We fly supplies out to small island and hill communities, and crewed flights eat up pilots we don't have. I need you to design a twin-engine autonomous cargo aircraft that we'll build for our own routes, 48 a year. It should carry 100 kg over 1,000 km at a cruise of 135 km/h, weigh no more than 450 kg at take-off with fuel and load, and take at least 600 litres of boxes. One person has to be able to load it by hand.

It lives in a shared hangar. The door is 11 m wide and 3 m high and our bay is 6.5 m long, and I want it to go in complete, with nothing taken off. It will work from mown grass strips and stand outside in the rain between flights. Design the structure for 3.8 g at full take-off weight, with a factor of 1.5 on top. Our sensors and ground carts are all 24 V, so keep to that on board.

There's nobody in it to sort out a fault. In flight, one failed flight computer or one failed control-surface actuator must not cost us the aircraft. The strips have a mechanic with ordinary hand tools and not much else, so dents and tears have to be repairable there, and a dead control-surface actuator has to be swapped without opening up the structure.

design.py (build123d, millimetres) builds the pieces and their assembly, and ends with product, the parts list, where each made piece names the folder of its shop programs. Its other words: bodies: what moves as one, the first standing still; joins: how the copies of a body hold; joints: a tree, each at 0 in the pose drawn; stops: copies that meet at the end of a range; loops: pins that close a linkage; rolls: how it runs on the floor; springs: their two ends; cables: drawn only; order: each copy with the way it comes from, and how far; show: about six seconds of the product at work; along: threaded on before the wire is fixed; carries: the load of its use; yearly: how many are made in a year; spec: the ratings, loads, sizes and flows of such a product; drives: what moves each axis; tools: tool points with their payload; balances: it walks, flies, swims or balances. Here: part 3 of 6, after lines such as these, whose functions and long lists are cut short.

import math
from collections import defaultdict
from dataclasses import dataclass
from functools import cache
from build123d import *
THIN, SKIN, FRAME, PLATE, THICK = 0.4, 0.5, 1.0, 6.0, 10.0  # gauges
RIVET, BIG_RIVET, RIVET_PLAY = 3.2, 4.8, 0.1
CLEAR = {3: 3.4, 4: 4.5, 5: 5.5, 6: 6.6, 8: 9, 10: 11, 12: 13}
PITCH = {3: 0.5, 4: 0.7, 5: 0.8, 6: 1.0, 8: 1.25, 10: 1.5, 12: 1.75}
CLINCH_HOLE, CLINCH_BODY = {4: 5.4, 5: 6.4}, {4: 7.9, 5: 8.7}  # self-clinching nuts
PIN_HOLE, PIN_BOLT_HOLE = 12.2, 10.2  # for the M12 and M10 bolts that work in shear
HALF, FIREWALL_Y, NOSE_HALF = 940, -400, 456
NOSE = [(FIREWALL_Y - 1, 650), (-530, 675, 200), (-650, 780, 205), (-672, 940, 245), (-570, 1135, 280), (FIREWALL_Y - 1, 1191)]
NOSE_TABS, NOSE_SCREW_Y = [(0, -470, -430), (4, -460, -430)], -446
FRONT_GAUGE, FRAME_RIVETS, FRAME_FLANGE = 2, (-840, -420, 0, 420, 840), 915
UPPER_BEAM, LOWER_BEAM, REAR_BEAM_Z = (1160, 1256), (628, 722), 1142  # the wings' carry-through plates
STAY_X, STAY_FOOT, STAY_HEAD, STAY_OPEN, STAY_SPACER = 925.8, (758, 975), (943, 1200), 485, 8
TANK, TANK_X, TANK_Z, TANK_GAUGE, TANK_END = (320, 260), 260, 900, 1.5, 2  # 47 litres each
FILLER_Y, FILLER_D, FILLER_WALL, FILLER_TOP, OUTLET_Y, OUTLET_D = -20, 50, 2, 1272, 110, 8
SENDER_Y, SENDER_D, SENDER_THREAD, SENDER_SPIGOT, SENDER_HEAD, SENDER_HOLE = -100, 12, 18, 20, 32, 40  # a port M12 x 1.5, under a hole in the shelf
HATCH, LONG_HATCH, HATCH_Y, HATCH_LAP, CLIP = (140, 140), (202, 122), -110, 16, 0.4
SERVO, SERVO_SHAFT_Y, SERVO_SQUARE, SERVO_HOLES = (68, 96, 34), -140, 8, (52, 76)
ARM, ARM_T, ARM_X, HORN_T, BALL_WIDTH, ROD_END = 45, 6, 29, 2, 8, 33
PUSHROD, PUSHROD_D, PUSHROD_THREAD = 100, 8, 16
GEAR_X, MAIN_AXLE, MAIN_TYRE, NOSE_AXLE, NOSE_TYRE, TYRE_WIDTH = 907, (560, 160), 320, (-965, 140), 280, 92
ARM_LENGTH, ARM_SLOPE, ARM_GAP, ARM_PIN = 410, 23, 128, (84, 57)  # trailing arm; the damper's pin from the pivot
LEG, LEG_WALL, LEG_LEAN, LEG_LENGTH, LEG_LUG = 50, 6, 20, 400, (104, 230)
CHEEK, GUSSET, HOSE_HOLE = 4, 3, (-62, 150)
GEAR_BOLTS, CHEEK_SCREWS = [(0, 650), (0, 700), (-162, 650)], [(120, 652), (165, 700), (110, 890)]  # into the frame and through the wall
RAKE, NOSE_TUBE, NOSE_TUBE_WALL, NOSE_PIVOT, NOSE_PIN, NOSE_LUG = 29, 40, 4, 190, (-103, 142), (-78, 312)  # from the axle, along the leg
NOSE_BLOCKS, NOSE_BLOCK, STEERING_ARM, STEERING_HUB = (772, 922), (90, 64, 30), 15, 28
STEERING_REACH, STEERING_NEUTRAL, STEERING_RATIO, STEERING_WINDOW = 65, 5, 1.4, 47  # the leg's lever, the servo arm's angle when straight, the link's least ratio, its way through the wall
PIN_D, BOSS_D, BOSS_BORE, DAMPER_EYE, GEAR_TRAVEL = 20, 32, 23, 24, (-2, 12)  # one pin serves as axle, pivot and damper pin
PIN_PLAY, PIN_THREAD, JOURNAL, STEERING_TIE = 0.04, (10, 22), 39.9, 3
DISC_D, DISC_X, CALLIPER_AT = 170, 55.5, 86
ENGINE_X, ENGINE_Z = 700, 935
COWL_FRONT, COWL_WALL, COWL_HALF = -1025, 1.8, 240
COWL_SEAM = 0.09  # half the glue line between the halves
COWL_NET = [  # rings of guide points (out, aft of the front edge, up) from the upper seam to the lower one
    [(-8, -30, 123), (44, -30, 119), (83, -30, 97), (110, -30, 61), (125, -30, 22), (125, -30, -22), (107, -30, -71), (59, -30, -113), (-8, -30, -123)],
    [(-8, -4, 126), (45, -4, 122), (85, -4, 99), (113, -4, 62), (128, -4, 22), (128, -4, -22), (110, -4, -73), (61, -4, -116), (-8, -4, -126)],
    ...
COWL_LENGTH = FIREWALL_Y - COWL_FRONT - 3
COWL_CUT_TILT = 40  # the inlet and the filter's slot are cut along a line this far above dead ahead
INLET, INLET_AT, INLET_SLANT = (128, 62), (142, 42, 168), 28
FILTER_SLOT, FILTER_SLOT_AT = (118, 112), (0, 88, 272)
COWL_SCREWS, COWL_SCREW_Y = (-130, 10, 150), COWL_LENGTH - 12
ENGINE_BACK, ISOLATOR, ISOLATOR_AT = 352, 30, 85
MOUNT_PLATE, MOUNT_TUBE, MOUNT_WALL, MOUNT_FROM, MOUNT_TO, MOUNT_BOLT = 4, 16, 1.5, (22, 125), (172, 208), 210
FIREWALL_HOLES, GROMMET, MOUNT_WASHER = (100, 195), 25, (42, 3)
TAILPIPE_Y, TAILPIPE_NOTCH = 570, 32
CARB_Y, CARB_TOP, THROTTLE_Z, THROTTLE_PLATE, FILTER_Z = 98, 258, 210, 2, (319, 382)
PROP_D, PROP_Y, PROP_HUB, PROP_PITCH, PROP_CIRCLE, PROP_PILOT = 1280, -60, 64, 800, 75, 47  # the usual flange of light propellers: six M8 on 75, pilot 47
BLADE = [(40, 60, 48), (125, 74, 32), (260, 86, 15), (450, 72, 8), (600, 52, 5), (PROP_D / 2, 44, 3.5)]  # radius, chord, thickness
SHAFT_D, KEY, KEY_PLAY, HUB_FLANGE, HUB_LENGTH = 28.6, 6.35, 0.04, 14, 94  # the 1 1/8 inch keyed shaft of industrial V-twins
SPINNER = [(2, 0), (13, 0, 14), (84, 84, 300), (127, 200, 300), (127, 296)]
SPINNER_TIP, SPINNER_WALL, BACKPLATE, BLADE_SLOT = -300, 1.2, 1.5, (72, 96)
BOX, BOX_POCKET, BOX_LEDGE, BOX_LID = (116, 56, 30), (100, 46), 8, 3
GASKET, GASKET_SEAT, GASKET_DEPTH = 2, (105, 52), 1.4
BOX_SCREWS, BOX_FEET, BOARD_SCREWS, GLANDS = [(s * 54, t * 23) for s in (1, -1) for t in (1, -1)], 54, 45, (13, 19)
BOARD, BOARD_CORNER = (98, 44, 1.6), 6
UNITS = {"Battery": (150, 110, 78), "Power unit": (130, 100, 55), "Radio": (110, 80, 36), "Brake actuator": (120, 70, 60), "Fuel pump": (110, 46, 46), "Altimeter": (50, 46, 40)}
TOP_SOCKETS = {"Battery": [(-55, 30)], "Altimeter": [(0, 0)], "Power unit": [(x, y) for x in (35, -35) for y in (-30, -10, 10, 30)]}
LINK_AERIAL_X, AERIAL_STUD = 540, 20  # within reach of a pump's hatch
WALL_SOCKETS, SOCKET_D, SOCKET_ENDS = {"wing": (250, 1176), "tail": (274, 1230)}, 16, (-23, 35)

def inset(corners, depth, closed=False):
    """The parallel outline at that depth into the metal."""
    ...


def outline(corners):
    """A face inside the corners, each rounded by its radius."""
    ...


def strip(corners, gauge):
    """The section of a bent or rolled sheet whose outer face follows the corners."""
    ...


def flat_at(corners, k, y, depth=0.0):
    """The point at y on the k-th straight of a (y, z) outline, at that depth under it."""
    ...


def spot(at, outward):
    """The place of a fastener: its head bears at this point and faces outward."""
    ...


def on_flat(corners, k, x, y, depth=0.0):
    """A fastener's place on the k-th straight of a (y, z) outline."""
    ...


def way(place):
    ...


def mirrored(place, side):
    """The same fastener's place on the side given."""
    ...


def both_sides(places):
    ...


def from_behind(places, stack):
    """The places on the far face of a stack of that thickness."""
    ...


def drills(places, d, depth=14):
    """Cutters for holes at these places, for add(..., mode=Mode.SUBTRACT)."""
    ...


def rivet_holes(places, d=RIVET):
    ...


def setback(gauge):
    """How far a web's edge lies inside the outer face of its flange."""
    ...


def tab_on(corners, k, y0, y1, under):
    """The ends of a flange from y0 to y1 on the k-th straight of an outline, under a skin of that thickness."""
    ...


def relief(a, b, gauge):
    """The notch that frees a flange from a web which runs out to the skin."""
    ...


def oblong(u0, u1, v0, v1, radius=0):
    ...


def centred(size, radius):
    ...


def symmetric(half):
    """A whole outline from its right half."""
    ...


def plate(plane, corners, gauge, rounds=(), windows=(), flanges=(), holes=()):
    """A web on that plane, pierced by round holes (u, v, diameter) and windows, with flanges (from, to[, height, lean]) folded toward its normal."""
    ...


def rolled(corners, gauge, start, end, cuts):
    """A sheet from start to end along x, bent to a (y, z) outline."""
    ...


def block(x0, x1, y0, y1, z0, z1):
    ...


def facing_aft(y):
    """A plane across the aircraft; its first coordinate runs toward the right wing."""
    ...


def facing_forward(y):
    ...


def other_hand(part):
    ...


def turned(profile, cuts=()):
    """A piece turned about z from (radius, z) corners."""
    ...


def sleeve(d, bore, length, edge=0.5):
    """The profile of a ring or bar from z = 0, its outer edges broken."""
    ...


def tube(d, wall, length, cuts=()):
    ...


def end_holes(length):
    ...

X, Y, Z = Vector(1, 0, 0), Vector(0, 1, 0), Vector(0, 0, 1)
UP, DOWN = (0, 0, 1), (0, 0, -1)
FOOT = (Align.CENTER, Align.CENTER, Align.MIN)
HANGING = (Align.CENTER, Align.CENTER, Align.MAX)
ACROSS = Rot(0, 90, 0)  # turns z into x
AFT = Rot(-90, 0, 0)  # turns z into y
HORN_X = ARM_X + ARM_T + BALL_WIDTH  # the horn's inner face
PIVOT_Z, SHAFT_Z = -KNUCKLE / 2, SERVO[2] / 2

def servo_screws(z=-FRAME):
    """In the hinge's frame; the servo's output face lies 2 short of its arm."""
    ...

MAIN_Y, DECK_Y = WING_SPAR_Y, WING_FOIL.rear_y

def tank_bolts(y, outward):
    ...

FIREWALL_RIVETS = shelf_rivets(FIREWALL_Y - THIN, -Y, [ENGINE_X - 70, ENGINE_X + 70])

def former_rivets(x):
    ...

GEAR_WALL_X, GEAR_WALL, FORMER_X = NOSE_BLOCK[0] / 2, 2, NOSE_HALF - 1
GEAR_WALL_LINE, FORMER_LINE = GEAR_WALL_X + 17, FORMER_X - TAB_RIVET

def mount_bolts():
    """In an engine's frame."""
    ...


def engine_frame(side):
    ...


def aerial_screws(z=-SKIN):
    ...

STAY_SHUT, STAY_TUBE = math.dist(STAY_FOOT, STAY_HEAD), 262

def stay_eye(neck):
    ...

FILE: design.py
def make_gas_strut_tube():
    """Down z from its eye, which is pinned along x."""
    with BuildPart() as piece:
        add(turned([(0, -19), (9, -19, 3), (9, -STAY_TUBE, 2), (4.1, -STAY_TUBE), (4.1, 20 - STAY_TUBE), (7.5, 20 - STAY_TUBE), (7.5, -24), (0, -24)]))
        add(stay_eye(-1))
    return piece.part


def make_gas_strut_rod():
    """Up z from its eye; the piston meets the tube's guide when the lid is open."""
    piston = STAY_OPEN - STAY_TUBE + 20
    with BuildPart() as piece:
        add(turned([(0, piston + 12), (7.4, piston + 12), (7.4, piston), (4, piston), (4, 19), (0, 19)]))
        add(stay_eye(1))
    return piece.part


STAY_JOURNAL, STAY_THREAD, STAY_RING = STAY_SPACER + 10.4, (6, 13), sleeve(32, 10.2, STAY_SPACER)
STAY_PIVOT = [(0, STAY_JOURNAL + 3), (7.5, STAY_JOURNAL + 3), (8, STAY_JOURNAL + 2.5), (8, STAY_JOURNAL), (5, STAY_JOURNAL), (5, 0.5), (4.5, 0), (0, 0)]


def make_stay_pivot():
    return turned(STAY_PIVOT, drills([spot((0, 0, 0), DOWN)], *STAY_THREAD))


def make_stay_spacer():
    return turned(STAY_RING)


def nose_screws(x):
    return [on_flat(NOSE, k, x, NOSE_SCREW_Y) for k, _, _ in NOSE_TABS]


def nose_former(x, gauge, line, rounds, holes):
    """x: the back of its web; line: the flanges' rivet line."""
    height = line - x + 8
    tabs = [(*tab_on(NOSE, k, y0, y1, SKIN), height, 0) for k, y0, y1 in NOSE_TABS] + [((FIREWALL_Y, 1174), (FIREWALL_Y, 680), height, 0)]
    inner = inset(NOSE, SKIN)
    corners = [flat_at(NOSE, 0, FIREWALL_Y - setback(gauge), SKIN), *inner[1:-1], flat_at(NOSE, 4, FIREWALL_Y - setback(gauge), SKIN)]
    return plate(Plane.YZ.offset(x), corners, gauge, rounds, [relief(a, b, gauge) for a, b, _, _ in tabs[:2]], tabs, holes + drills(nose_screws(line), CLINCH_HOLE[4], 5))


@cache
def make_nose_former_right():
    access = [(COWL_FRONT + COWL_SCREW_Y, ENGINE_Z + z, 10) for z in COWL_SCREWS]  # to the cowling's inboard screws
    return nose_former(-FORMER_X, FRAME, -FORMER_LINE, [(-520, 830, 150), (-520, 1010, 130)] + access, rivet_holes(former_rivets(-FORMER_LINE)))


def make_nose_former_left():
    return other_hand(make_nose_former_right())


def make_nose_cover():
    slot = block(-25, 25, -150, 400, -200, 0).moved(Pos(0, -638, 792) * Rot(25, 0, 0))  # for the leg
    return rolled(NOSE, SKIN, -NOSE_HALF, NOSE_HALF, [slot + block(-25, 25, -560, -390, 600, 760)] + drills(both_sides(nose_screws(FORMER_LINE) + nose_screws(GEAR_WALL_LINE)), CLEAR[4]))


# ================================================================ Fuel tanks; x and z count from a tank's middle
TANK_START, TANK_STOP = FIREWALL_Y + FRONT_GAUGE + TANK_END, MAIN_Y - TANK_END
FILLER_LENGTH, OUTLET_LENGTH = FILLER_TOP - TANK_Z - TANK[1] / 2 + 5, 35


def make_tank_shell():
    w, h = TANK[0] / 2, TANK[1] / 2
    with BuildPart() as shell:
        with BuildSketch(facing_forward(TANK_STOP)):
            add(strip([(w, -0.1), (w, -h, 40), (-w, -h, 40), (-w, h, 40), (w, h, 40), (w, 0.1)], TANK_GAUGE))
        extrude(amount=TANK_STOP - TANK_START, dir=-Y)
        add(drills([spot((0, FILLER_Y, h), UP)], FILLER_D + 0.2) + drills([spot((0, OUTLET_Y, -h), DOWN)], OUTLET_D + 0.2), mode=Mode.SUBTRACT)
        add(drills([spot((0, SENDER_Y, h), UP)], SENDER_SPIGOT + 0.2), mode=Mode.SUBTRACT)
    return shell.part


def make_tank_end():
    w, h = TANK[0] / 2 + 15, TANK[1] / 2 + 15
    return plate(facing_forward(0), oblong(-w, w, -h, h, 12), TANK_END, [(p.position.X - TANK_X, p.position.Z - TANK_Z, CLEAR[6]) for p in tank_bolts(0, Y)[:4]])


def make_filler_neck():
    return tube(FILLER_D, FILLER_WALL, FILLER_LENGTH)


OUTLET_BORE, OUTLET_FLANGE, BARB = 5, (13, OUTLET_LENGTH - 5, OUTLET_LENGTH - 2), (OUTLET_D / 2 + 0.6, 6, 7)  # radius, from, to


def make_tank_outlet():
    """A barb for the hose, and a flange to weld round."""
    r, (rim, low, high), (barb, cone, back) = OUTLET_D / 2, OUTLET_FLANGE, BARB
    return turned([(OUTLET_BORE / 2, OUTLET_LENGTH), (r, OUTLET_LENGTH), (r, high), (rim, high), (rim, low), (r, low), (r, back), (barb, back), (barb, cone), (r - 0.4, 0), (OUTLET_BORE / 2, 0)])


SENDER_BOSS = [(SENDER_D / 2, SENDER_THREAD), (12, SENDER_THREAD), (12, 3), (19, 3), (19, 0), (SENDER_SPIGOT / 2, 0), (SENDER_SPIGOT / 2, -2), (SENDER_D / 2, -2)]


def make_sender_boss():
    """Tapped through, with a flange to weld round."""
    return turned(SENDER_BOSS)


def make_fuel_level_sensor():
    """Its head seals on the boss, and its probe ends just above the tank's floor."""
    with BuildPart() as sensor:
        with BuildSketch():
            RegularPolygon(12, 6, major_radius=False)
        extrude(amount=SENDER_HEAD - 12)
        Cylinder(7, SENDER_HEAD, align=FOOT)
        Cylinder(SENDER_D / 2, SENDER_THREAD, align=HANGING)
        Cylinder(4, TANK[1] + 10, align=HANGING)
    return sensor.part


def make_fuel_cap():
    """With its rubber plug swollen."""
    r = FILLER_D / 2
    with BuildPart() as cap:
        add(turned([(0, 9), (r + 3, 9, 4), (r + 3, 0), (r - 1.8, 0), (r - 1.8, -16), (r - 4, -20), (0, -20)]))
        with Locations((0, 0, 9)):
            Box(40, 8, 5, align=FOOT)
    return cap.part


# ================================================================ Landing gear
ARM_FRAME = Pos(0, *MAIN_AXLE) * Rot(-ARM_SLOPE, 0, 0) * Pos(0, -ARM_LENGTH, 0)  # on the pivot, y toward the axle
LEG_FRAME = Pos(ARM_FRAME.position) * Rot(LEG_LEAN, 0, 0)  # on the pivot, z up the leg
NOSE_FRAME = Pos(0, *NOSE_AXLE) * Rot(-RAKE, 0, 0)  # on the axle, z up the leg
LEG_START, BOSS_LENGTH = -30, ARM_GAP - 3.4
BACK_Y, LEG_HALF = MAIN_Y - PLATE - THICK, LEG / 2 + CHEEK
COLLAR_Z, ARM_Z = NOSE_BLOCKS[0] - 2 - 12, NOSE_BLOCKS[1] + NOSE_BLOCK[2] + 2.2
NOSE_TUBE_START, NOSE_TUBE_LENGTH = NOSE_PIVOT + LEG_START, ARM_Z + STEERING_ARM - 1 - (NOSE_PIVOT + LEG_START)
STEERING_FRAME = Plane((0, PIVOT_Z, ARM_Z + STEERING_ARM + HORN_X), x_dir=DOWN, z_dir=-Y).location  # as a surface's hinge frame


def leg_section():
    return oblong(-LEG / 2, LEG / 2, -LEG / 2, LEG / 2, 1.5 * LEG_WALL)


def make_main_leg():
    bore = drills([spot((LEG / 2, 0, 0), X)], BOSS_D, LEG + 3)
    return plate(Plane.XY.offset(LEG_START), leg_section(), LEG_LENGTH - LEG_START, windows=[inset(leg_section(), LEG_WALL, True)], holes=bore)


def make_pivot_boss():
    return turned(sleeve(BOSS_D - 0.1, BOSS_BORE, BOSS_LENGTH))


def cheek(top, holes):
    low, high = LOWER_BEAM
    return plate(Plane.YZ.offset(-CHEEK / 2), [(26, high, 5), *top, (BACK_Y, high), (BACK_Y, low), (128, 572, 10), (78, 572, 5)], CHEEK, holes)


def make_inner_cheek():
    return cheek([], [])


def make_outer_cheek():
    y, z = CHEEK_SCREWS[-1]
    return cheek([(y - 22, z + 20, 15), (y + 22, z + 20, 15)], [(y, z, CLEAR[10]) for y, z in CHEEK_SCREWS] + [(106, 775, 56)])


def back_plate_holes():
    return [spot((x, THICK / 2, z), Y) for x, z in GEAR_BOLTS]


def make_leg_back_plate():
    (low, high), (x, z) = LOWER_BEAM, GEAR_BOLTS[-1]
    corners = [(x - 22, low, 5), (x - 22, z + 22, 12), (-LEG_HALF, high), (LEG_HALF, high), (LEG_HALF, low)]
    return plate(facing_forward(THICK / 2), corners, THICK, [(x, z, 10) for x, z in GEAR_BOLTS])  # tapped M10


def make_leg_web():
    """Between the inner cheek and the back plate, against the twist of a side load; the brake hose passes it."""
    corners = [(-LEG_HALF, 70), (-LEG_HALF - 8, 70), (-142, BACK_Y - 8), (-142, BACK_Y), (-LEG_HALF, BACK_Y)]
    return plate(Plane.XY.offset(-CHEEK / 2), corners, CHEEK, [(*HOSE_HOLE, GROMMET)])


def damper_lug(face, y, z):
    out = math.copysign(1, y)
    corners = [(face, z + 50), (y + out * 14, z + 14, 13), (y + out * 14, z - 14, 13), (y - out * 36, z - 16, 10), (face, z - 34)]
    return plate(Plane.YZ.offset(-THICK / 2), corners, THICK, [(y, z, PIN_BOLT_HOLE)])


def make_main_damper_lug():
    return damper_lug(LEG / 2, *LEG_LUG)


def make_nose_damper_lug():
    return damper_lug(-NOSE_TUBE / 2, *NOSE_LUG)


def calliper_screws(x):
    return [spot((x, ARM_LENGTH - CALLIPER_AT, z), X * x) for z in (-29, 29)]


def make_trailing_arm():
    (y, z), c = ARM_PIN, ARM_LENGTH - CALLIPER_AT
    corners = [(-26, -24, 24), (-26, 18, 24), (y - 6, z + 26, 24), (c, 42, 200), (ARM_LENGTH + 24, 22, 20), (ARM_LENGTH + 24, -22, 20), (c, -42, 200)]
    rounds = [(*at, PIN_BOLT_HOLE) for at in ((0, 0), ARM_PIN, (ARM_LENGTH, 0))] + [(150, 16, 52), (228, 7, 46)] + [(c, p.position.Z, 6) for p in calliper_screws(1)]  # the last two tapped M6
    return plate(Plane.YZ.offset(-THICK / 2), corners, THICK, rounds, [oblong(c - 17, c + 17, -21, 21, 4)])


def make_fork_plate():
    y, z = NOSE_PIN
    corners = [(-22, -20, 18), (-32, z - 50, 40), (y - 18, z - 18, 16), (y - 18, z + 16, 16), (-8, NOSE_PIVOT + 24, 22), (24, NOSE_PIVOT + 18, 20), (22, -20, 18)]
    return plate(Plane.YZ.offset(-PLATE / 2), corners, PLATE, [(*at, PIN_BOLT_HOLE) for at in ((0, 0), (0, NOSE_PIVOT), NOSE_PIN)] + [(-22, z - 4, 44)])


def make_gear_pin():
    return turned(sleeve(PIN_D - PIN_PLAY, 0, ARM_GAP, 1), drills(end_holes(ARM_GAP), *PIN_THREAD))


SLEEVE_LENGTH = (ARM_GAP - DAMPER_EYE) / 2 - 0.2
DAMPER_SLEEVE, COLLAR = sleeve(26, PIN_D + 0.5, SLEEVE_LENGTH), sleeve(52, NOSE_TUBE + 0.1, NOSE_BLOCKS[0] - 2 - COLLAR_Z)


def make_damper_sleeve():
    return turned(DAMPER_SLEEVE)


def nose_tube_holes():
    return [([spot((NOSE_TUBE / 2, 0, NOSE_PIVOT - NOSE_TUBE_START), X)], BOSS_D), ([spot((NOSE_TUBE / 2, 0, ARM_Z + STEERING_ARM / 2 - NOSE_TUBE_START), X)], 6.1)]


def make_nose_leg():
    r, bore, step = NOSE_TUBE / 2, NOSE_TUBE / 2 - NOSE_TUBE_WALL, NOSE_BLOCKS[0] - 2 - NOSE_TUBE_START  # ground above the collar
    profile = [(bore, 0), (bore, NOSE_TUBE_LENGTH), (JOURNAL / 2, NOSE_TUBE_LENGTH), (JOURNAL / 2, step), (r, step), (r, 0)]
    return turned(profile, [bit for places, d in nose_tube_holes() for bit in drills(places, d, NOSE_TUBE + 3)])


def make_thrust_collar():
    return turned(COLLAR)


def block_screws(x, z):
    return [spot((side * x, y, z + NOSE_BLOCK[2] / 2), X * side) for side in (1, -1) for y in (-20, 20)]


def make_steering_block():
    w, l, h = NOSE_BLOCK
    return plate(Plane.XY, centred(NOSE_BLOCK, 3), h, [(0, 0, NOSE_TUBE + 4)], holes=drills(block_screws(w / 2, 0), 8, 16) + drills(tie_screws(0, 0), 6, 11))


def tie_screws(z, gauge=STEERING_TIE):
    return [spot((x, face * (NOSE_BLOCK[1] / 2 + gauge), z + NOSE_BLOCK[2] / 2), Y * face) for face in (-1, 1) for x in (-19, 19)]


def make_steering_tie():
    """One across the fronts of both blocks and one across their backs, against side loads."""
    (low, high), (w, l, h) = NOSE_BLOCKS, NOSE_BLOCK
    holes = drills([p for z in NOSE_BLOCKS for p in tie_screws(z)[:2]], CLEAR[6])
    return plate(facing_forward(-l / 2), oblong(3 - w / 2, w / 2 - 3, low, high + h, 5), STEERING_TIE, [(0, (low + high + h) / 2 + z, 40) for z in (-27, 27)], holes=holes)


STEERING_OUTLINE = symmetric([(9, STEERING_REACH + 9, 8), (11, STEERING_HUB, 6), (STEERING_HUB, STEERING_HUB - 8, 10), (STEERING_HUB, -STEERING_HUB, 14)])


def make_steering_arm():
    cross = drills([spot((STEERING_HUB, 0, STEERING_ARM / 2), X)], 6.1, 60)
    return plate(Plane.XY, STEERING_OUTLINE, STEERING_ARM, [(0, 0, NOSE_TUBE), (0, STEERING_REACH, 5.1)], holes=cross)


def bracket_rivets():
    """In the steering's frame."""
    return [spot((x, -GEAR_WALL_X, -GEAR_WALL - 19), Y) for x in (-28, 8)]


def make_steering_bracket():
    wall, ends = -GEAR_WALL_X - GEAR_WALL, (ARM_X - 2 - SERVO[0] - 4, ARM_X - 2)
    with BuildPart() as bracket:
        with BuildSketch(Plane.YZ.offset(ends[0])):
            add(strip([(HATCH_Y - SERVO[1] / 2, 0), (wall, 0, 8), (wall, -32)], 2))
        extrude(amount=ends[1] - ends[0], dir=X)
        add(drills(servo_screws(-2), CLEAR[4]) + rivet_holes(bracket_rivets(), BIG_RIVET), mode=Mode.SUBTRACT)
    return bracket.part


@cache
def make_nose_gear_wall_left():
    kit = NOSE_FRAME * STEERING_FRAME
    window, access = (kit * Pos(HORN_X - BALL_WIDTH / 2, 0, -STEERING_WINDOW)).position, (NOSE_FRAME * Pos(0, 0, ARM_Z + STEERING_ARM / 2)).position
    holes = drills([NOSE_FRAME * p for z in NOSE_BLOCKS for p in block_screws(GEAR_WALL_X, z)[:2]], CLEAR[8]) + rivet_holes(former_rivets(GEAR_WALL_LINE) + [mirrored(kit * p, -1) for p in bracket_rivets()], BIG_RIVET)
    return nose_former(GEAR_WALL_X, GEAR_WALL, GEAR_WALL_LINE, [(window.Y, window.Z, 36), (access.Y, access.Z, 18), (-480, 790, 90), (-590, 990, 60)], holes)


def make_nose_gear_wall_right():
    return other_hand(make_nose_gear_wall_left())


@dataclass(frozen=True, eq=False)
class Damper:
    """A coil-over unit between a lug and a pin that swings about a pivot; points in its gear's frame."""
    lug: Vector
    pin: Vector
    pivot: Vector
    axis: Vector
    coil: float
    wire: float
    turns: int

    def length(self, angle=0):
        return (self.pivot + (self.pin - self.pivot).rotate(Axis((0, 0, 0), self.axis), angle) - self.lug).length

    @property
    def place(self):
        """On the lug; the unit hangs down z."""
        return Plane(self.lug, x_dir=X, z_dir=self.lug - self.pin).location

    @property
    def seats(self):
        return -32, 24 - self.length()

    @property
    def piston(self):
        return -0.32 * self.length() - 14


MAIN_DAMPER = Damper((LEG_FRAME * Pos(0, *LEG_LUG)).position, (ARM_FRAME * Pos(0, *ARM_PIN)).position, ARM_FRAME.position, X, 56, 14, 7)
NOSE_DAMPER = Damper(Vector(0, *NOSE_LUG), Vector(0, *NOSE_PIN), Vector(0, 0, NOSE_PIVOT), -X, 42, 8, 7)
CLEVIS = 28


def make_damper_body(unit):
    seat, rim = unit.seats[0], (unit.coil + unit.wire) / 2
    low, high = (unit.piston + unit.length() - unit.length(angle) for angle in GEAR_TRAVEL)
    with BuildPart() as body:
        add(turned([(0, seat + 8), (rim - 3, seat + 8), (rim, seat + 4), (rim, seat), (15, seat), (15, low - 22, 3), (6.05, low - 22), (6.05, low - 10), (11.05, low - 10), (11.05, high), (0, high)]))
        add(plate(Plane.YZ.offset(-CLEVIS / 2), [(-13, seat + 7), (-13, 13, 12), (13, 13, 12), (13, seat + 7)], CLEVIS, [(0, 0, PIN_BOLT_HOLE)], holes=[block(-THICK / 2 - 0.3, THICK / 2 + 0.3, -20, 20, -20, 20)]))
    return body.part


def make_damper_rod(unit):
    seat, rim, eye = unit.seats[1], (unit.coil + unit.wire) / 2, -unit.length()
    with BuildPart() as rod:
        add(turned([(0, unit.piston), (11, unit.piston), (11, unit.piston - 10), (6, unit.piston - 10), (6, seat), (rim, seat), (rim, seat - 4), (10, seat - 9), (10, eye + 11), (0, eye + 11)]))
        with Locations(Pos(0, 0, eye) * ACROSS):
            Cylinder(15, DAMPER_EYE)
            Cylinder(PIN_D / 2 + 0.03, DAMPER_EYE, mode=Mode.SUBTRACT)
    return rod.part


def make_damper_spring(unit):
    top, bottom = unit.seats
    with BuildPart() as spring:
        with BuildLine():
            coil = Helix((top - bottom - unit.wire) / unit.turns, top - bottom - unit.wire, unit.coil / 2, center=(0, 0, bottom + unit.wire / 2))
        with BuildSketch(Plane(coil @ 0, z_dir=coil % 0)):
            Circle(unit.wire / 2)
        sweep(path=coil, is_frenet=True)
    return spring.part


def rim_radius(d):
    return d / 4


def make_tyre(d):
    """About z, with three ribs in its tread."""
    r, w, rim = d / 2, TYRE_WIDTH / 2, rim_radius(d)
    section = [(rim, 0.7 * w), (0.72 * r, w + 2, 40), (r, 0.86 * w, 30), (r, -0.86 * w, 30), (0.72 * r, -w - 2, 40), (rim, -0.7 * w)]
    with BuildPart() as tyre:
        with BuildSketch(Plane.XZ):
            add(outline(section + [(rim, -0.7 * w + 7)] + inset(section, 7)[4:0:-1] + [(rim, 0.7 * w - 7)]))
            with Locations((r, -8), (r, 8)):
                Rectangle(6, 3, mode=Mode.SUBTRACT)
        revolve(axis=Axis.Z)
    return tyre.part


def make_wheel(d, disc):
    rim, w, hub = rim_radius(d), 0.35 * TYRE_WIDTH, ARM_GAP / 2 - 5
    half = [(rim, w), (rim + 1, w + 5), (rim - 4, w + 5), (rim - 8, 4), (26, 4), (24, hub), (15.05, hub)]
    with BuildPart() as wheel:
        add(turned(half + [(r, -z) for r, z in reversed(half)]))
        with PolarLocations(0.6 * rim, 6):
            Cylinder(0.14 * rim, 10, mode=Mode.SUBTRACT)
        if disc:
            add(turned(oblong(20, DISC_D / 2, DISC_X - 1.5, DISC_X + 1.5)))
    return wheel.part


def make_wheel_bearings():
    """The inner rings with their spacer, clamped between the plates."""
    half = [(PIN_D / 2, ARM_GAP / 2), (18, ARM_GAP / 2), (18, ARM_GAP / 2 - 4.8), (15, ARM_GAP / 2 - 4.8)]
    return turned(half + [(r, -z) for r, z in reversed(half)])

def make_brake_calliper():
    """On the plate's outer face; its jaws reach in through the window."""
    face, c = ARM_GAP / 2 + THICK, ARM_LENGTH - CALLIPER_AT
    with BuildPart() as calliper:
        add(plate(Plane.YZ.offset(DISC_X - 8), oblong(c - 16, c + 16, -20, 20, 5), face + 24 - DISC_X))
        add(plate(Plane.YZ.offset(face), oblong(c - 10, c + 10, -38, 38, 8), 5, holes=drills(calliper_screws(face + 5), CLEAR[6])))
        add(block(DISC_X - 2, DISC_X + 2, ARM_LENGTH - DISC_D / 2 - 2, ARM_LENGTH, -30, 30), mode=Mode.SUBTRACT)
    return calliper.part


# ================================================================ Cowlings
def faired(points, t):
    """The point at t, from 0 to 1, on the fair curve that the guide points steer."""
    guides = [2 * points[0] - points[1], *points, 2 * points[-1] - points[-2]]
    k = max(0, min(int(t * (len(points) - 1)), len(points) - 2))
    s = t * (len(points) - 1) - k
    weights = ((1 - s) ** 3, 3 * s ** 3 - 6 * s * s + 4, 3 * (s + s * s - s ** 3) + 1, s ** 3)
    return sum((p * (w / 6) for p, w in zip(guides[k:k + 4], weights)), Vector())


@cache
def cowl_form(depth):
    """The solid inside half a cowling, at that depth under its outer face; it runs on past all edges."""
    def point(u, v):
        return faired([faired([Vector(p) for p in ring], v) for ring in COWL_NET], u)

    def under(u, v):
        inward = (point(u + 0.001, v) - point(u - 0.001, v)).cross(point(u, v + 0.001) - point(u, v - 0.001)).normalized()
        moved = point(u, v) + inward * depth
        return Vector(point(u, v).X if v in (0, 1) else moved.X, point(u, v).Y if u in (0, 1) else moved.Y, moved.Z)

    rings = [[under(i / 36, k / 32) for k in range(33)] for i in range(37)]
    return Solid.make_loft([Wire([Edge.make_spline(ring, parameters=list(range(33))), Edge.make_line(ring[-1], ring[0])]) for ring in rings])


def cowl_cut_plane(at):
    return Plane(at, x_dir=(1, 0, 0), z_dir=(0, -math.cos(math.radians(COWL_CUT_TILT)), math.sin(math.radians(COWL_CUT_TILT))))


def cowl_screws():
    return [spot((COWL_HALF, COWL_SCREW_Y, z), (1, 0, 0)) for z in COWL_SCREWS]


def tailpipe_notch():
    return oblong(-TAILPIPE_NOTCH, TAILPIPE_NOTCH, TAILPIPE_Y - TAILPIPE_NOTCH, COWL_LENGTH + 30, 20)


@cache
def make_cowling_left():
    with BuildPart() as cowl:
        add(cowl_form(0))
        with Locations((COWL_SEAM, 0, 0)):
            Box(2 * COWL_HALF, COWL_LENGTH, 800, align=(Align.MIN, Align.MIN, Align.CENTER), mode=Mode.INTERSECT)
        add(cowl_form(COWL_WALL), mode=Mode.SUBTRACT)
        for size, at, slant in ((INLET, INLET_AT, -INLET_SLANT), (FILTER_SLOT, FILTER_SLOT_AT, 90)):
            with BuildSketch(cowl_cut_plane(at)):
                SlotOverall(*size, rotation=slant)
            extrude(amount=90, both=True, mode=Mode.SUBTRACT)
        add(drills(cowl_screws(), CLEAR[4], 6) + [plate(Plane.XY.offset(-400), tailpipe_notch(), 150).solid()], mode=Mode.SUBTRACT)
    return cowl.part


def make_cowling_right():
    return other_hand(make_cowling_left())


BULKHEAD_AT = FIREWALL_Y - COWL_FRONT
RING_Y, FOOT_Y = ENGINE_BACK + ISOLATOR, BULKHEAD_AT - THIN - MOUNT_PLATE
MOUNT_LINE = Vector(MOUNT_TO[0] - MOUNT_FROM[0], FOOT_Y - RING_Y - MOUNT_PLATE, MOUNT_TO[1] - MOUNT_FROM[1])
MOUNT_SLANT = MOUNT_LINE.get_angle(Y)
HUB_Y = PROP_Y + PROP_HUB / 2 + BACKPLATE  # the flange's face
PILOT_LENGTH, HEAD_Y, PAD_Z = 9.5, 225, THROTTLE_Z - 14


def make_firewall():
    side, back = COWL_HALF - COWL_WALL, setback(THIN)
    flanges = [((-side, -150), (-side, 165), 26, 0), ((side, 165), (side, -150), 26, 0)]
    rivets = [engine_frame(1).inverse() * p for p in FIREWALL_RIVETS[:2]]
    holes = drills(mount_bolts(), CLEAR[8]) + rivet_holes(rivets) + drills(both_sides(cowl_screws()), CLEAR[4], 5)
    return plate(facing_forward(BULKHEAD_AT), oblong(back - side, side - back, -250, 236, 16), THIN, [(0, z, GROMMET) for z in FIREWALL_HOLES], flanges=flanges, holes=holes)


def isolator_places():
    return [Pos(s * ISOLATOR_AT, ENGINE_BACK, t * ISOLATOR_AT) * AFT for s in (1, -1) for t in (1, -1)]


def make_mount_ring():
    half = [(40, 140, 10), (108, 108, 20), (140, 40, 10)]
    corners = symmetric(half + [(x, -z, r) for x, z, r in reversed(half)])
    return plate(facing_aft(RING_Y), corners, MOUNT_PLATE, [(0, 0, 170)] + [(p.position.X, p.position.Z, CLEAR[10]) for p in isolator_places()])


def make_mount_foot():
    near, far = MOUNT_TO[0] - 16, MOUNT_BOLT + 14
    return plate(facing_forward(FOOT_Y + MOUNT_PLATE), [(near, far, 6), (far, far, 12), (far, near, 6), (near + 34, near, 6), (near, near + 34, 6)], MOUNT_PLATE, [(MOUNT_BOLT, MOUNT_BOLT, CLEAR[8])])


def make_mount_washer():
    return turned(oblong(CLEAR[8] / 2, MOUNT_WASHER[0] / 2, 0, MOUNT_WASHER[1]))


def make_mount_tube():
    """Along z, with both ends mitred alike."""
    with BuildPart() as piece:
        with Locations((0, 0, -MOUNT_TUBE)):
            add(tube(MOUNT_TUBE, MOUNT_WALL, MOUNT_LINE.length + 2 * MOUNT_TUBE))
        for z, keep in ((0, Keep.TOP), (MOUNT_LINE.length, Keep.BOTTOM)):
            split(bisect_by=Plane(Pos(0, 0, z) * Rot(0, -MOUNT_SLANT, 0)), keep=keep)
    return piece.part


def mount_tube_places():
    places = []
    for x, z in (X, Z), (Z, X):
        start, along = x * MOUNT_FROM[0] + z * MOUNT_FROM[1] + Y * (RING_Y + MOUNT_PLATE), (x * MOUNT_LINE.X + Y * MOUNT_LINE.Y + z * MOUNT_LINE.Z).normalized()
        places += [Rot(0, 90 * k, 0) * Plane(start, x_dir=along * along.Y - Y, z_dir=along).location for k in range(4)]
    return places


def make_isolator_stud_plate():
    return turned([(0, 2.5), (24.7, 2.5), (24.7, 0), (5, 0), (5, -26.8), (3.8, -28), (0, -28)])


def make_isolator_rubber():
    return turned([(0, ISOLATOR - 10.02), (7.82, ISOLATOR - 10.02), (7.82, ISOLATOR - 2.5), (25, ISOLATOR - 2.5), (25, 2.5), (0, 2.5)])


def make_isolator_nut_plate():
    return turned([(0, ISOLATOR - 9), (5, ISOLATOR - 9), (5, ISOLATOR), (24.7, ISOLATOR), (24.7, ISOLATOR - 2.5), (7.8, ISOLATOR - 2.5), (7.8, ISOLATOR - 10), (0, ISOLATOR - 10)])


def pad_screws(z=PAD_Z + THROTTLE_PLATE):
    return [spot((40, CARB_Y + y, z), UP) for y in (-20, 20)]


def throttle_servo_screws(z=PAD_Z):
    return [spot((x, CARB_Y + y, z), DOWN) for x, y in ((70, -20), (100, 20))]


def make_engine():
    with BuildPart() as engine:
        add(plate(facing_forward(ENGINE_BACK), oblong(-112, 112, -138, 112, 25), ENGINE_BACK - 115))
        for side in (1, -1):
            with Locations(Pos(0, HEAD_Y, 0) * Rot(0, side * 45, 0)):
                Cylinder(44, 215, align=FOOT)
                with Locations([(0, 0, z) for z in range(160, 212, 9)]):
                    Box(104, 112, 3)
                add(plate(Plane.XY.offset(212), oblong(-50, 50, -58, 58, 14), 38))
                add(plate(Plane.XY.offset(250), oblong(-35, 35, -46, 46, 16), 22))
            with Locations(Pos(side * 132, 190, -70) * AFT):  # starter and oil filter
                Cylinder(32, 110 if side > 0 else 70, align=FOOT)
        with Locations((0, CARB_Y, 160)):  # carburettor and manifold
            Cylinder(26, CARB_TOP - 172, align=FOOT)
            Cylinder(22, CARB_TOP - 160, align=FOOT)
        with Locations(Pos(0, CARB_Y, 178) * AFT):
            Cylinder(17, HEAD_Y - CARB_Y, align=FOOT)
        with Locations(Pos(0, HEAD_Y, 178) * ACROSS):
            Cylinder(19, 300)
        add(block(15, 50, CARB_Y - 28, CARB_Y + 28, PAD_Z - 12, PAD_Z))
        add(drills([spot((0, 115, 0), -Y)], 40.1, 100) + drills([spot((26, CARB_Y, THROTTLE_Z), X)], 8.1, 40) + drills(isolator_places(), 10, 32) + drills(pad_screws(PAD_Z), 4, 10), mode=Mode.SUBTRACT)
    return engine.part


SHAFT_END, SHOULDER_Y, KEY_LENGTH = HUB_Y - PILOT_LENGTH + 2, HUB_Y - PILOT_LENGTH + HUB_LENGTH, 50


def make_crankshaft():
    """With its flywheel and the fan's vanes."""
    with BuildPart() as crank:
        with Locations(AFT):
            add(turned([(0, 210), (20, 210), (20, 114.8), (30, 114.8), (30, 108), (112, 108), (112, 84), (50, 84), (20, 66), (20, SHOULDER_Y), (SHAFT_D / 2, SHOULDER_Y), (SHAFT_D / 2, SHAFT_END + 1), (SHAFT_D / 2 - 1, SHAFT_END), (0, SHAFT_END)]))
            with Locations((0, 0, 85)), PolarLocations(88, 12):
                Box(44, 3, 22, align=HANGING)
        add([block(SHAFT_D / 2 - 3.6, SHAFT_D, -10, KEY_LENGTH - 10, -KEY / 2, KEY / 2)] + drills([spot((0, SHAFT_END, 0), -Y)], 10, 30), mode=Mode.SUBTRACT)
    return crank.part


def make_key():
    with BuildPart() as key:
        Box(KEY, KEY_LENGTH, KEY, align=(Align.MIN, Align.MIN, Align.CENTER))
    return key.part


def make_exhaust():
    port, back, low = 164, 425, -200
    with BuildPart() as exhaust:
        with Locations(Pos(0, back, low) * ACROSS):
            Cylinder(42, 220)
        runs = [[(side * port, HEAD_Y + 58, port), (side * port, 325, port), (side * port, 325, low + 70), (side * port, back, low), (side * 100, back, low)] for side in (1, -1)]
        for run in runs + [[(0, back + 25, low), (0, TAILPIPE_Y, low), (0, TAILPIPE_Y, -335)]]:
            with BuildLine():
                path = FilletPolyline(*run, radius=32)
            with BuildSketch(Plane(run[0], z_dir=Vector(run[1]) - run[0])):
                Circle(15)
            sweep(path=path)
    return exhaust.part


def make_air_filter():
    low, high = FILTER_Z
    return turned([(0, high), (50, high, 5), (50, high - 8), (46, high - 8), (46, low + 8), (50, low + 8), (50, low, 3), (38, low), (38, low - 42, 6), (26, low - 48), (26, CARB_TOP - 12), (22, CARB_TOP - 12), (22, low), (40, low + 6), (40, high - 6), (0, high - 6)])


def make_throttle_spindle():
    """Along z, with a flat for the coupling's screw."""
    return turned(sleeve(8, 0, 58), [block(3, 5, -4, 4, 46, 58)])


COUPLING = sleeve(16, 8.03, 24)


def coupling_screws():
    return [spot((8, 0, z), X) for z in (6, 18)]


def make_throttle_coupling():
    return turned(COUPLING, drills(coupling_screws(), 4, 6))


def make_throttle_plate():
    return plate(Plane.XY.offset(PAD_Z), oblong(30, 110, CARB_Y - 28, CARB_Y + 28, 5), THROTTLE_PLATE, holes=drills(pad_screws() + throttle_servo_screws(), CLEAR[4]))


def make_throttle_servo_case():
    with BuildPart() as case:
        add(block(62, 108, CARB_Y - 27, CARB_Y + 27, PAD_Z + THROTTLE_PLATE, THROTTLE_Z + 12))
        chamfer(case.edges().filter_by(Axis.X), 2)
        add(drills([spot((62, CARB_Y, THROTTLE_Z), -X)], 8.1, 12) + drills(throttle_servo_screws(PAD_Z + THROTTLE_PLATE), 4, 8), mode=Mode.SUBTRACT)
    return case.part


def make_throttle_servo_output():
    return turned(sleeve(8, 0, 26), [block(3, 5, -4, 4, 0, 12)])


# ================================================================ Propellers and spinners
def prop_bolts(z, outward=DOWN):
    """About z, which points aft."""
    return [Rot(0, 0, 60 * k) * spot((0, PROP_CIRCLE / 2, z), outward) for k in range(6)]


HUB = [(SHAFT_D / 2 + 0.02, HUB_LENGTH), (27, HUB_LENGTH), (28, HUB_LENGTH - 1), (28, PILOT_LENGTH + HUB_FLANGE + 3), (31, PILOT_LENGTH + HUB_FLANGE), (51.5, PILOT_LENGTH + HUB_FLANGE), (52.5, PILOT_LENGTH + HUB_FLANGE - 1),
       (52.5, PILOT_LENGTH), (PROP_PILOT / 2 - 0.02, PILOT_LENGTH), (PROP_PILOT / 2 - 0.02, 1), (PROP_PILOT / 2 - 1, 0), (SHAFT_D / 2 + 0.02, 0)]
KEYWAY = SHAFT_D / 2 + 3


def make_propeller_hub():
    return turned(HUB, drills(prop_bolts(PILOT_LENGTH), 8, HUB_FLANGE + 4) + [block(0, KEYWAY, -(KEY + KEY_PLAY) / 2, (KEY + KEY_PLAY) / 2, 0, HUB_LENGTH)])


def make_hub_washer():
    return turned(oblong(CLEAR[10] / 2, 21, 0, PLATE))


def make_crush_plate():
    return turned(oblong(15, 52.5, 0, PLATE), drills(prop_bolts(0), CLEAR[8]))


def make_propeller():
    """Turns about +y: the upper blade moves toward +x."""
    with BuildPart() as propeller:
        for radius, chord, thickness in BLADE:
            with BuildSketch(Plane.XY.offset(radius)):
                Ellipse(chord / 2, thickness / 2, rotation=-math.degrees(math.atan2(PROP_PITCH, math.tau * radius)))
        blade = loft()
        add(blade.rotate(Axis.Y, 180))
        with Locations(AFT):
            Cylinder(54, PROP_HUB)
            Cylinder(PROP_PILOT / 2 + 0.02, PROP_HUB, mode=Mode.SUBTRACT)
        add(drills([AFT * p for p in prop_bolts(-PROP_HUB / 2)], 8.2, PROP_HUB), mode=Mode.SUBTRACT)
    return propeller.part


def spinner_screws(z, radius=SPINNER[-1][0]):
    return [Rot(0, 0, angle) * spot((radius, 0, z), X) for angle in (-50, 0, 50, 130, 180, 230)]


SPINNER_SCREW_Z = SPINNER[-1][1] - 9
BACKPLATE_Y = HUB_Y - BACKPLATE
BACKPLATE_FORM = [(PROP_PILOT / 2 + 0.1, 0), (SPINNER[-1][0] - SPINNER_WALL, 0, 6), (SPINNER[-1][0] - SPINNER_WALL, SPINNER_TIP + SPINNER[-1][1] - BACKPLATE_Y)]


def spun(form, gauge, cuts):
    return turned(form + inset(form, -gauge)[::-1], cuts)


def blade_slot():
    """Seen along a blade."""
    width, depth = BLADE_SLOT
    end = SPINNER[-1][1]
    return [(-width / 2, end + 30), (width / 2, end + 30), (width / 2, end - depth, 22), (-width / 2, end - depth, 22)]


def make_spinner():
    slots = Solid.extrude(facing_forward(150) * outline(blade_slot()).face(), Y * -300)
    return spun(SPINNER, SPINNER_WALL, [slots] + drills(spinner_screws(SPINNER_SCREW_Z), CLEAR[4], 4))


def backplate_screws():
    return spinner_screws(SPINNER_TIP + SPINNER_SCREW_Z - BACKPLATE_Y, BACKPLATE_FORM[-1][0])


def make_spinner_backplate():
    return spun(BACKPLATE_FORM, BACKPLATE, drills(prop_bolts(0), CLEAR[8], 4) + drills(backplate_screws(), CLINCH_HOLE[4], 4))


# ================================================================ Electronics: one sealed box serves nodes and computers
def box_feet(place, stack):
    return [place * spot((s * BOX_FEET, 0, -stack), DOWN) for s in (1, -1)]


def lid_screws(z):
    return [spot((x, y, z), UP) for x, y in BOX_SCREWS]


def board_screws(z):
    return [spot((s * BOARD_SCREWS, 0, z), UP) for s in (1, -1)]


def gland_places():
    return [spot((s * BOX[0] / 2, t * GLANDS[0], GLANDS[1]), X * s) for s in (1, -1) for t in (1, -1)]


BOX_WELL, BOX_FLOOR = (BOX_POCKET[0] - 20, BOX_POCKET[1]), 2.5


def make_electronics_box():
    with BuildPart() as box:
        with BuildSketch():
            add(outline(centred(BOX, 4)))
        extrude(amount=BOX[2], dir=UP)
        for size, radius, floor in ((GASKET_SEAT, 8, BOX[2] - GASKET_DEPTH), (BOX_POCKET, 6, BOX_LEDGE), (BOX_WELL, 6, BOX_FLOOR)):
            with BuildSketch(Plane.XY.offset(floor)):
                add(outline(centred(size, radius)))
            extrude(amount=BOX[2], dir=UP, mode=Mode.SUBTRACT)
        add(drills(gland_places(), 12, 9) + drills(lid_screws(BOX[2]), 3, 7) + drills(board_screws(BOX_LEDGE), 3, 5) + drills(box_feet(Location(), 0), 4, 9), mode=Mode.SUBTRACT)
    return box.part


def make_box_gasket():
    """Closed-cell foam in the box's rebate; the lid squeezes it by 30% and then seats on metal."""
    return plate(Plane.XY, centred(GASKET_SEAT, 8), GASKET, windows=[centred(BOX_POCKET, 6)])


def make_box_lid():
    return plate(Plane.XY, centred(BOX, 4), BOX_LID, [(x, y, CLEAR[3]) for x, y in BOX_SCREWS])


def bare_board():
    return plate(Plane.XY, centred(BOARD, BOARD_CORNER), BOARD[2], [(s * BOARD_SCREWS, 0, 3.2) for s in (1, -1)])


def make_node_board():
    return bare_board()


def make_computer_board():
    return bare_board()


def unit_feet(name):
    return [spot((0, s * (UNITS[name][1] / 2 + 11), 3), UP) for s in (1, -1)]


def unit_sockets(name):
    """The ends of its sockets or nipples: on top, or one at each end."""
    w, _, h = UNITS[name]
    return [spot((x, y, h + 12), UP) for x, y in TOP_SOCKETS.get(name, [])] or [spot((s * (w / 2 + 12), 0, h / 2), X * s) for s in (1, -1)]


AERIAL_SOCKET = spot((0, 0, UNITS["Radio"][2] + 12), UP)


def make_unit(name):
    """A bought unit on two feet."""
    w, l, h = UNITS[name]
    with BuildPart() as unit:
        add(plate(Plane.XY, centred((w, l), 8), h))
        fillet(unit.edges().group_by(Axis.Z)[-1], 3)
        add(plate(Plane.XY, centred((30, l + 40), 6), 3, holes=drills(unit_feet(name), CLEAR[5])))
        with Locations(unit_sockets(name) + [AERIAL_SOCKET] * (name == "Radio")):
            Cylinder(8, 14, align=HANGING)
    return unit.part


def make_master_switch():
    """Its flange lies inside the wall, and its knob stands out along z."""
    with BuildPart() as switch:
        add(plate(Plane.XY.offset(-8), centred((40, 68), 12), 8, holes=drills([spot((0, y, 0), UP) for y in (-26, 26)], 4, 8)))
        Cylinder(18, 40, align=HANGING)
        Cylinder(12, 6, align=FOOT)
        Box(6, 22, 14, align=FOOT)
    return switch.part


def make_gnss_aerial():
    return turned([(0, 24), (28, 24, 12), (35, 4, 3), (35, 0), (0, 0)], drills(aerial_screws(0), 4, 9))


def make_link_aerial():
    """The blade stands out along z; the stud is its coaxial socket."""
    with BuildPart() as aerial:
        with BuildSketch():
            SlotOverall(70, 30, rotation=90)
        extrude(amount=5)
        with BuildSketch():
            SlotOverall(50, 14, rotation=90)
        extrude(amount=75, taper=3)
        Cylinder(SOCKET_D / 2, 10, align=HANGING)
        Cylinder(5, AERIAL_STUD, align=HANGING)
    return aerial.part


# ================================================================ Putting it together
T6, AL7075, STEEL = "aluminium 6061-T6", "aluminium 7075-T6", "structural steel S355"
STANDARDS = {"Bolt": "ISO4017", "Cap screw": "ISO4762", "Button screw": "ISO7380", "Set screw": "ISO4026"}
LIQUID, PATCH = "thread lock", "nylon patch"  # the liquid would crack PC, ABS and ASA, so screws through them have a patch
SERVOS = {"Servo": (8.5, 18, 750), "Flap servo": (12, 24, 820), "Steering servo": (12, 24, 820)}  # rated and peak N m, grams
places, pieces, bodies = defaultdict(list), {}, defaultdict(list, airframe=[])
joints, loops, drives, joins, stops, springs, wheels, cables = [], [], [], [], [], [], [], []


def numbers(vector):
    return [round(v, 4) for v in Vector(vector)]


def thread(place, d, depth, male=False, start=0):
    return {"male": male, "d": d, "pitch": PITCH[d], "from": numbers((place * Pos(0, 0, -start)).position), "to": numbers((place * Pos(0, 0, -depth)).position)}


class Bench:
    """A run of assembly steps in one frame; what is put on it belongs to one body."""

    def __init__(self, frame=Location(), body="airframe", steps=None):
        self.frame, self.body, self.steps = frame, body, [] if steps is None else steps

    def at(self, place=Location(), body=None):
        return Bench(self.frame * place, body or self.body, self.steps)

    def aside(self, place=Location(), body=None):
        return Bench(self.frame * place, body or self.body)

    def point(self, *point):
        return numbers((self.frame * Pos(*point)).position)

    def towards(self, direction):
        return numbers((self.frame * Pos(direction)).position - self.frame.position)

    def copy(self, piece, place=Location(), body=None):
        places[piece].append(self.frame * place)
        name = f"{piece}-{len(places[piece])}"
        bodies[body or self.body].append(name)
        return name

    def step(self, names, comes=None, travel=30, **words):
        self.steps.append({"put": names, **({"from": self.towards(Vector(comes).normalized()), "travel": travel} if comes else {}), **words})

    def put(self, piece, place=Location(), comes=None, travel=30, body=None):
        name = self.copy(piece, place, body)
        self.step([name], comes, travel)
        return name

    def each(self, piece, spots, travel=20, onward=()):
        """Copies that each come in along their own z; onward: the further moves of their way out."""
        batches, put = defaultdict(list), [self.copy(piece, place) for place in spots]
        for place, name in zip(spots, put):
            batches[tuple(numbers(way(place)))].append(name)
        for comes, names in batches.items():
            if onward:
                self.step(names, path=[self.towards(move) for move in (Vector(comes) * travel, *onward)])
            else:
                self.step(names, comes, travel)
        return put

    def fit(self, name, group, comes, travel):
        self.steps.append({"group": name, "steps": group.steps})
        self.step(["@" + name], comes, travel)

    def rivets(self, spots, grip, d=RIVET):
        grip = round(float(grip), 1)
        piece = f"Rivet {d} grip {grip}"
        length = 2 * math.ceil((grip + 0.75 * d) / 2)
        metal, grams = ("aluminium", 0.3) if d == RIVET else ("zinc steel", 2.2)
        pieces[piece] = {"bought": f"{metal} blind rivet {d} x {length}, dome head", "set": True, "material": metal, "finish": metal, "grams": grams}
        return self.each(piece, spots, 14)

    def screws(self, kind, d, length, spots, lock=LIQUID, onward=()):
        """lock: None where the screw goes into a lock nut."""
        piece = f"{kind} M{d}x{length}" + (f", {lock}" if lock else "")
        pieces[piece] = {"bought": f"{STANDARDS[kind]} M{d}x{length}"}
        return self.each(piece, spots, length + 2, onward)

    def clinch(self, host, spots, depth, d=4):
        """Self-clinching nuts in a sheet whose far face lies that deep under the screws' heads."""
        nut = f"Clinch nut M{d}"
        pieces[nut] = {"bought": f"CLINCH M{d}"}
        joins.extend([name, host, "press"] for name in self.each(nut, from_behind(spots, depth), 6))

    def put_with_nuts(self, piece, spots, depth, comes, travel=30, place=Location()):
        group = self.aside()
        host = group.put(piece, place)
        group.clinch(host, spots, depth)
        self.fit(host.lower() + " with nuts", group, comes, travel)
        return host

    def bond(self, host, spots, depth):
        joins.extend([name, host, "glue"] for name in self.each("Nut plate", from_behind(spots, depth), 6))

    def into_locking_nuts(self, spots):
        self.screws("Button screw", 4, 8, spots, None)

    def into_clinch_nuts(self, spots, lock=LIQUID):
        self.screws("Button screw", 4, 6, spots, lock)

    def bolts(self, d, length, spots, stack, kind="Bolt", room=25, way_out=None):
        """Through bolts with lock nuts, over a stack of that thickness. way_out(place): the further moves of a nut in a tight corner."""
        nut = f"Lock nut M{d}"
        pieces[nut] = {"bought": f"ISO7040 M{d}"}
        self.screws(kind, d, length, spots, None)
        if way_out:
            for place in from_behind(spots, stack):
                self.each(nut, [place], length + room, way_out(place))
        else:
            self.each(nut, from_behind(spots, stack), length + room)

    def grommets(self, spots, panel):
        self.each(f"Grommet {math.ceil(panel)} mm", spots, 12)

    def tappers(self, spots):
        return self.each("Tapping screw", spots, 12)

    def hinge(self, name, on, moves, at, axis, **words):
        joints.append({"name": name, "type": "hinge", "on": on, "moves": moves, "at": self.point(*at), "axis": self.towards(axis), **words})


def made(material, finish, *names, folder=None, **words):
    for name in names:
        pieces[name] = {"folder": folder or name.lower().replace(" ", "_").replace("-", "_"), "material": material, "finish": finish, **words}


def bought(name, what, material, finish, grams, **words):
    pieces[name] = {"bought": what, "material": material, "finish": finish, "grams": grams, **words}


def staked(rivets, *sheets):
    """Blind rivets and the sheets on which their ends bear; a list of sheets shares the rivets out evenly."""
    for names in sheets:
        names = [names] if isinstance(names, str) else names
        joins.extend([rivet, names[k * len(names) // len(rivets)], "stake"] for k, rivet in enumerate(rivets))


def hands(name):
    return name + " left", name + " right"


def handed(name, side):
    return hands(name)[side < 0]


def swing(angle, y=0, z=0):
    """Turns about a line along x, the rear edge down."""
    return Pos(0, y, z) * Rot(-angle, 0, 0) * Pos(0, -y, -z)


def servo_with_arm(bench, name, angle, kind):
    """The servo, and its arm on the output's square; in the hinge's frame."""
    output = Pos(ARM_X - 2, SERVO_SHAFT_Y, SHAFT_Z) * Rot(-angle, 0, 0)
    pair = [bench.copy(kind + " case"), bench.copy(kind + " output", output, name + " arm")]
    bench.step(pair)
    arm = bench.at(output, name + " arm")
    arm.put("Servo arm", Pos(2, 0, 0), X, 8)
    arm.each("Flange bolt, thread lock", [Pos(2 + ARM_T, 0, 0) * ACROSS], 12)
    return pair


def drive(joint, pair, kind, speed, ratio=1):
    """The servo turns the joint through its link, at that ratio or more; the speed is the controller's limit."""
    rated, peak, _ = SERVOS[kind]
    drives.append({"joint": joint, "by": pair, "rated": round(rated * ratio, 1), "peak": round(peak * ratio, 1), "speed": speed, "brake": False})


def link(bench, name, moves, angle, comes, horn=HORN_T, reach=ARM, lead=0):
    """The pushrod from the servo's arm to the horn: a parallelogram, unless the horn has a longer reach, or the arm leads it by an angle."""
    x = HORN_X - BALL_WIDTH / 2
    front = (Pos(x, SERVO_SHAFT_Y, SHAFT_Z) * Rot(-angle - lead, 0, 0) * Pos(0, 0, -ARM)).position
    rear = (Pos(x, 0, PIVOT_Z) * Rot(-angle, 0, 0) * Pos(0, 0, -reach)).position
    rod = bench.aside(Pos((front + rear) / 2) * Rot(math.degrees(math.atan2(rear.Z - front.Z, rear.Y - front.Y)), 0, 0), name + " rod")
    rod.put("Pushrod", AFT * Pos(0, 0, -PUSHROD / 2))
    rod.put("Jam nut", Rot(90, 0, 0) * Pos(0, 0, PUSHROD / 2) * Rot(0, 0, 30), -Y, 5)
    for end, body in ((-1, name + " arm"), (1, moves)):
        place = Pos(0, end * (rear - front).length / 2, 0) * Rot(90 + 90 * end, 0, 0)
        rod.step([rod.copy("Rod end", place), rod.copy("Rod end ball", place, body)], Y * end, 16)
    bench.fit(name + " pushrod", rod, comes.normalized(), comes.length)
    bench.at(body=name + " arm").screws("Cap screw", 5, BALL_WIDTH + ARM_T, [Pos(front + X * BALL_WIDTH / 2) * ACROSS])
    bench.at(body=moves).bolts(5, BALL_WIDTH + horn + 6 + horn % 2, [spot(rear - X * BALL_WIDTH / 2, -X)], BALL_WIDTH + horn, "Cap screw")
    bench.hinge(name + " servo", "airframe", name + " arm", (ARM_X, SERVO_SHAFT_Y, SHAFT_Z), -X)
    bench.hinge(name + " link", name + " arm", name + " rod", front, -X)  # both rod ends are balls, which work in one plane
    loops.append({"between": [name + " rod", moves], "at": bench.point(*rear), "axis": bench.towards(X)})
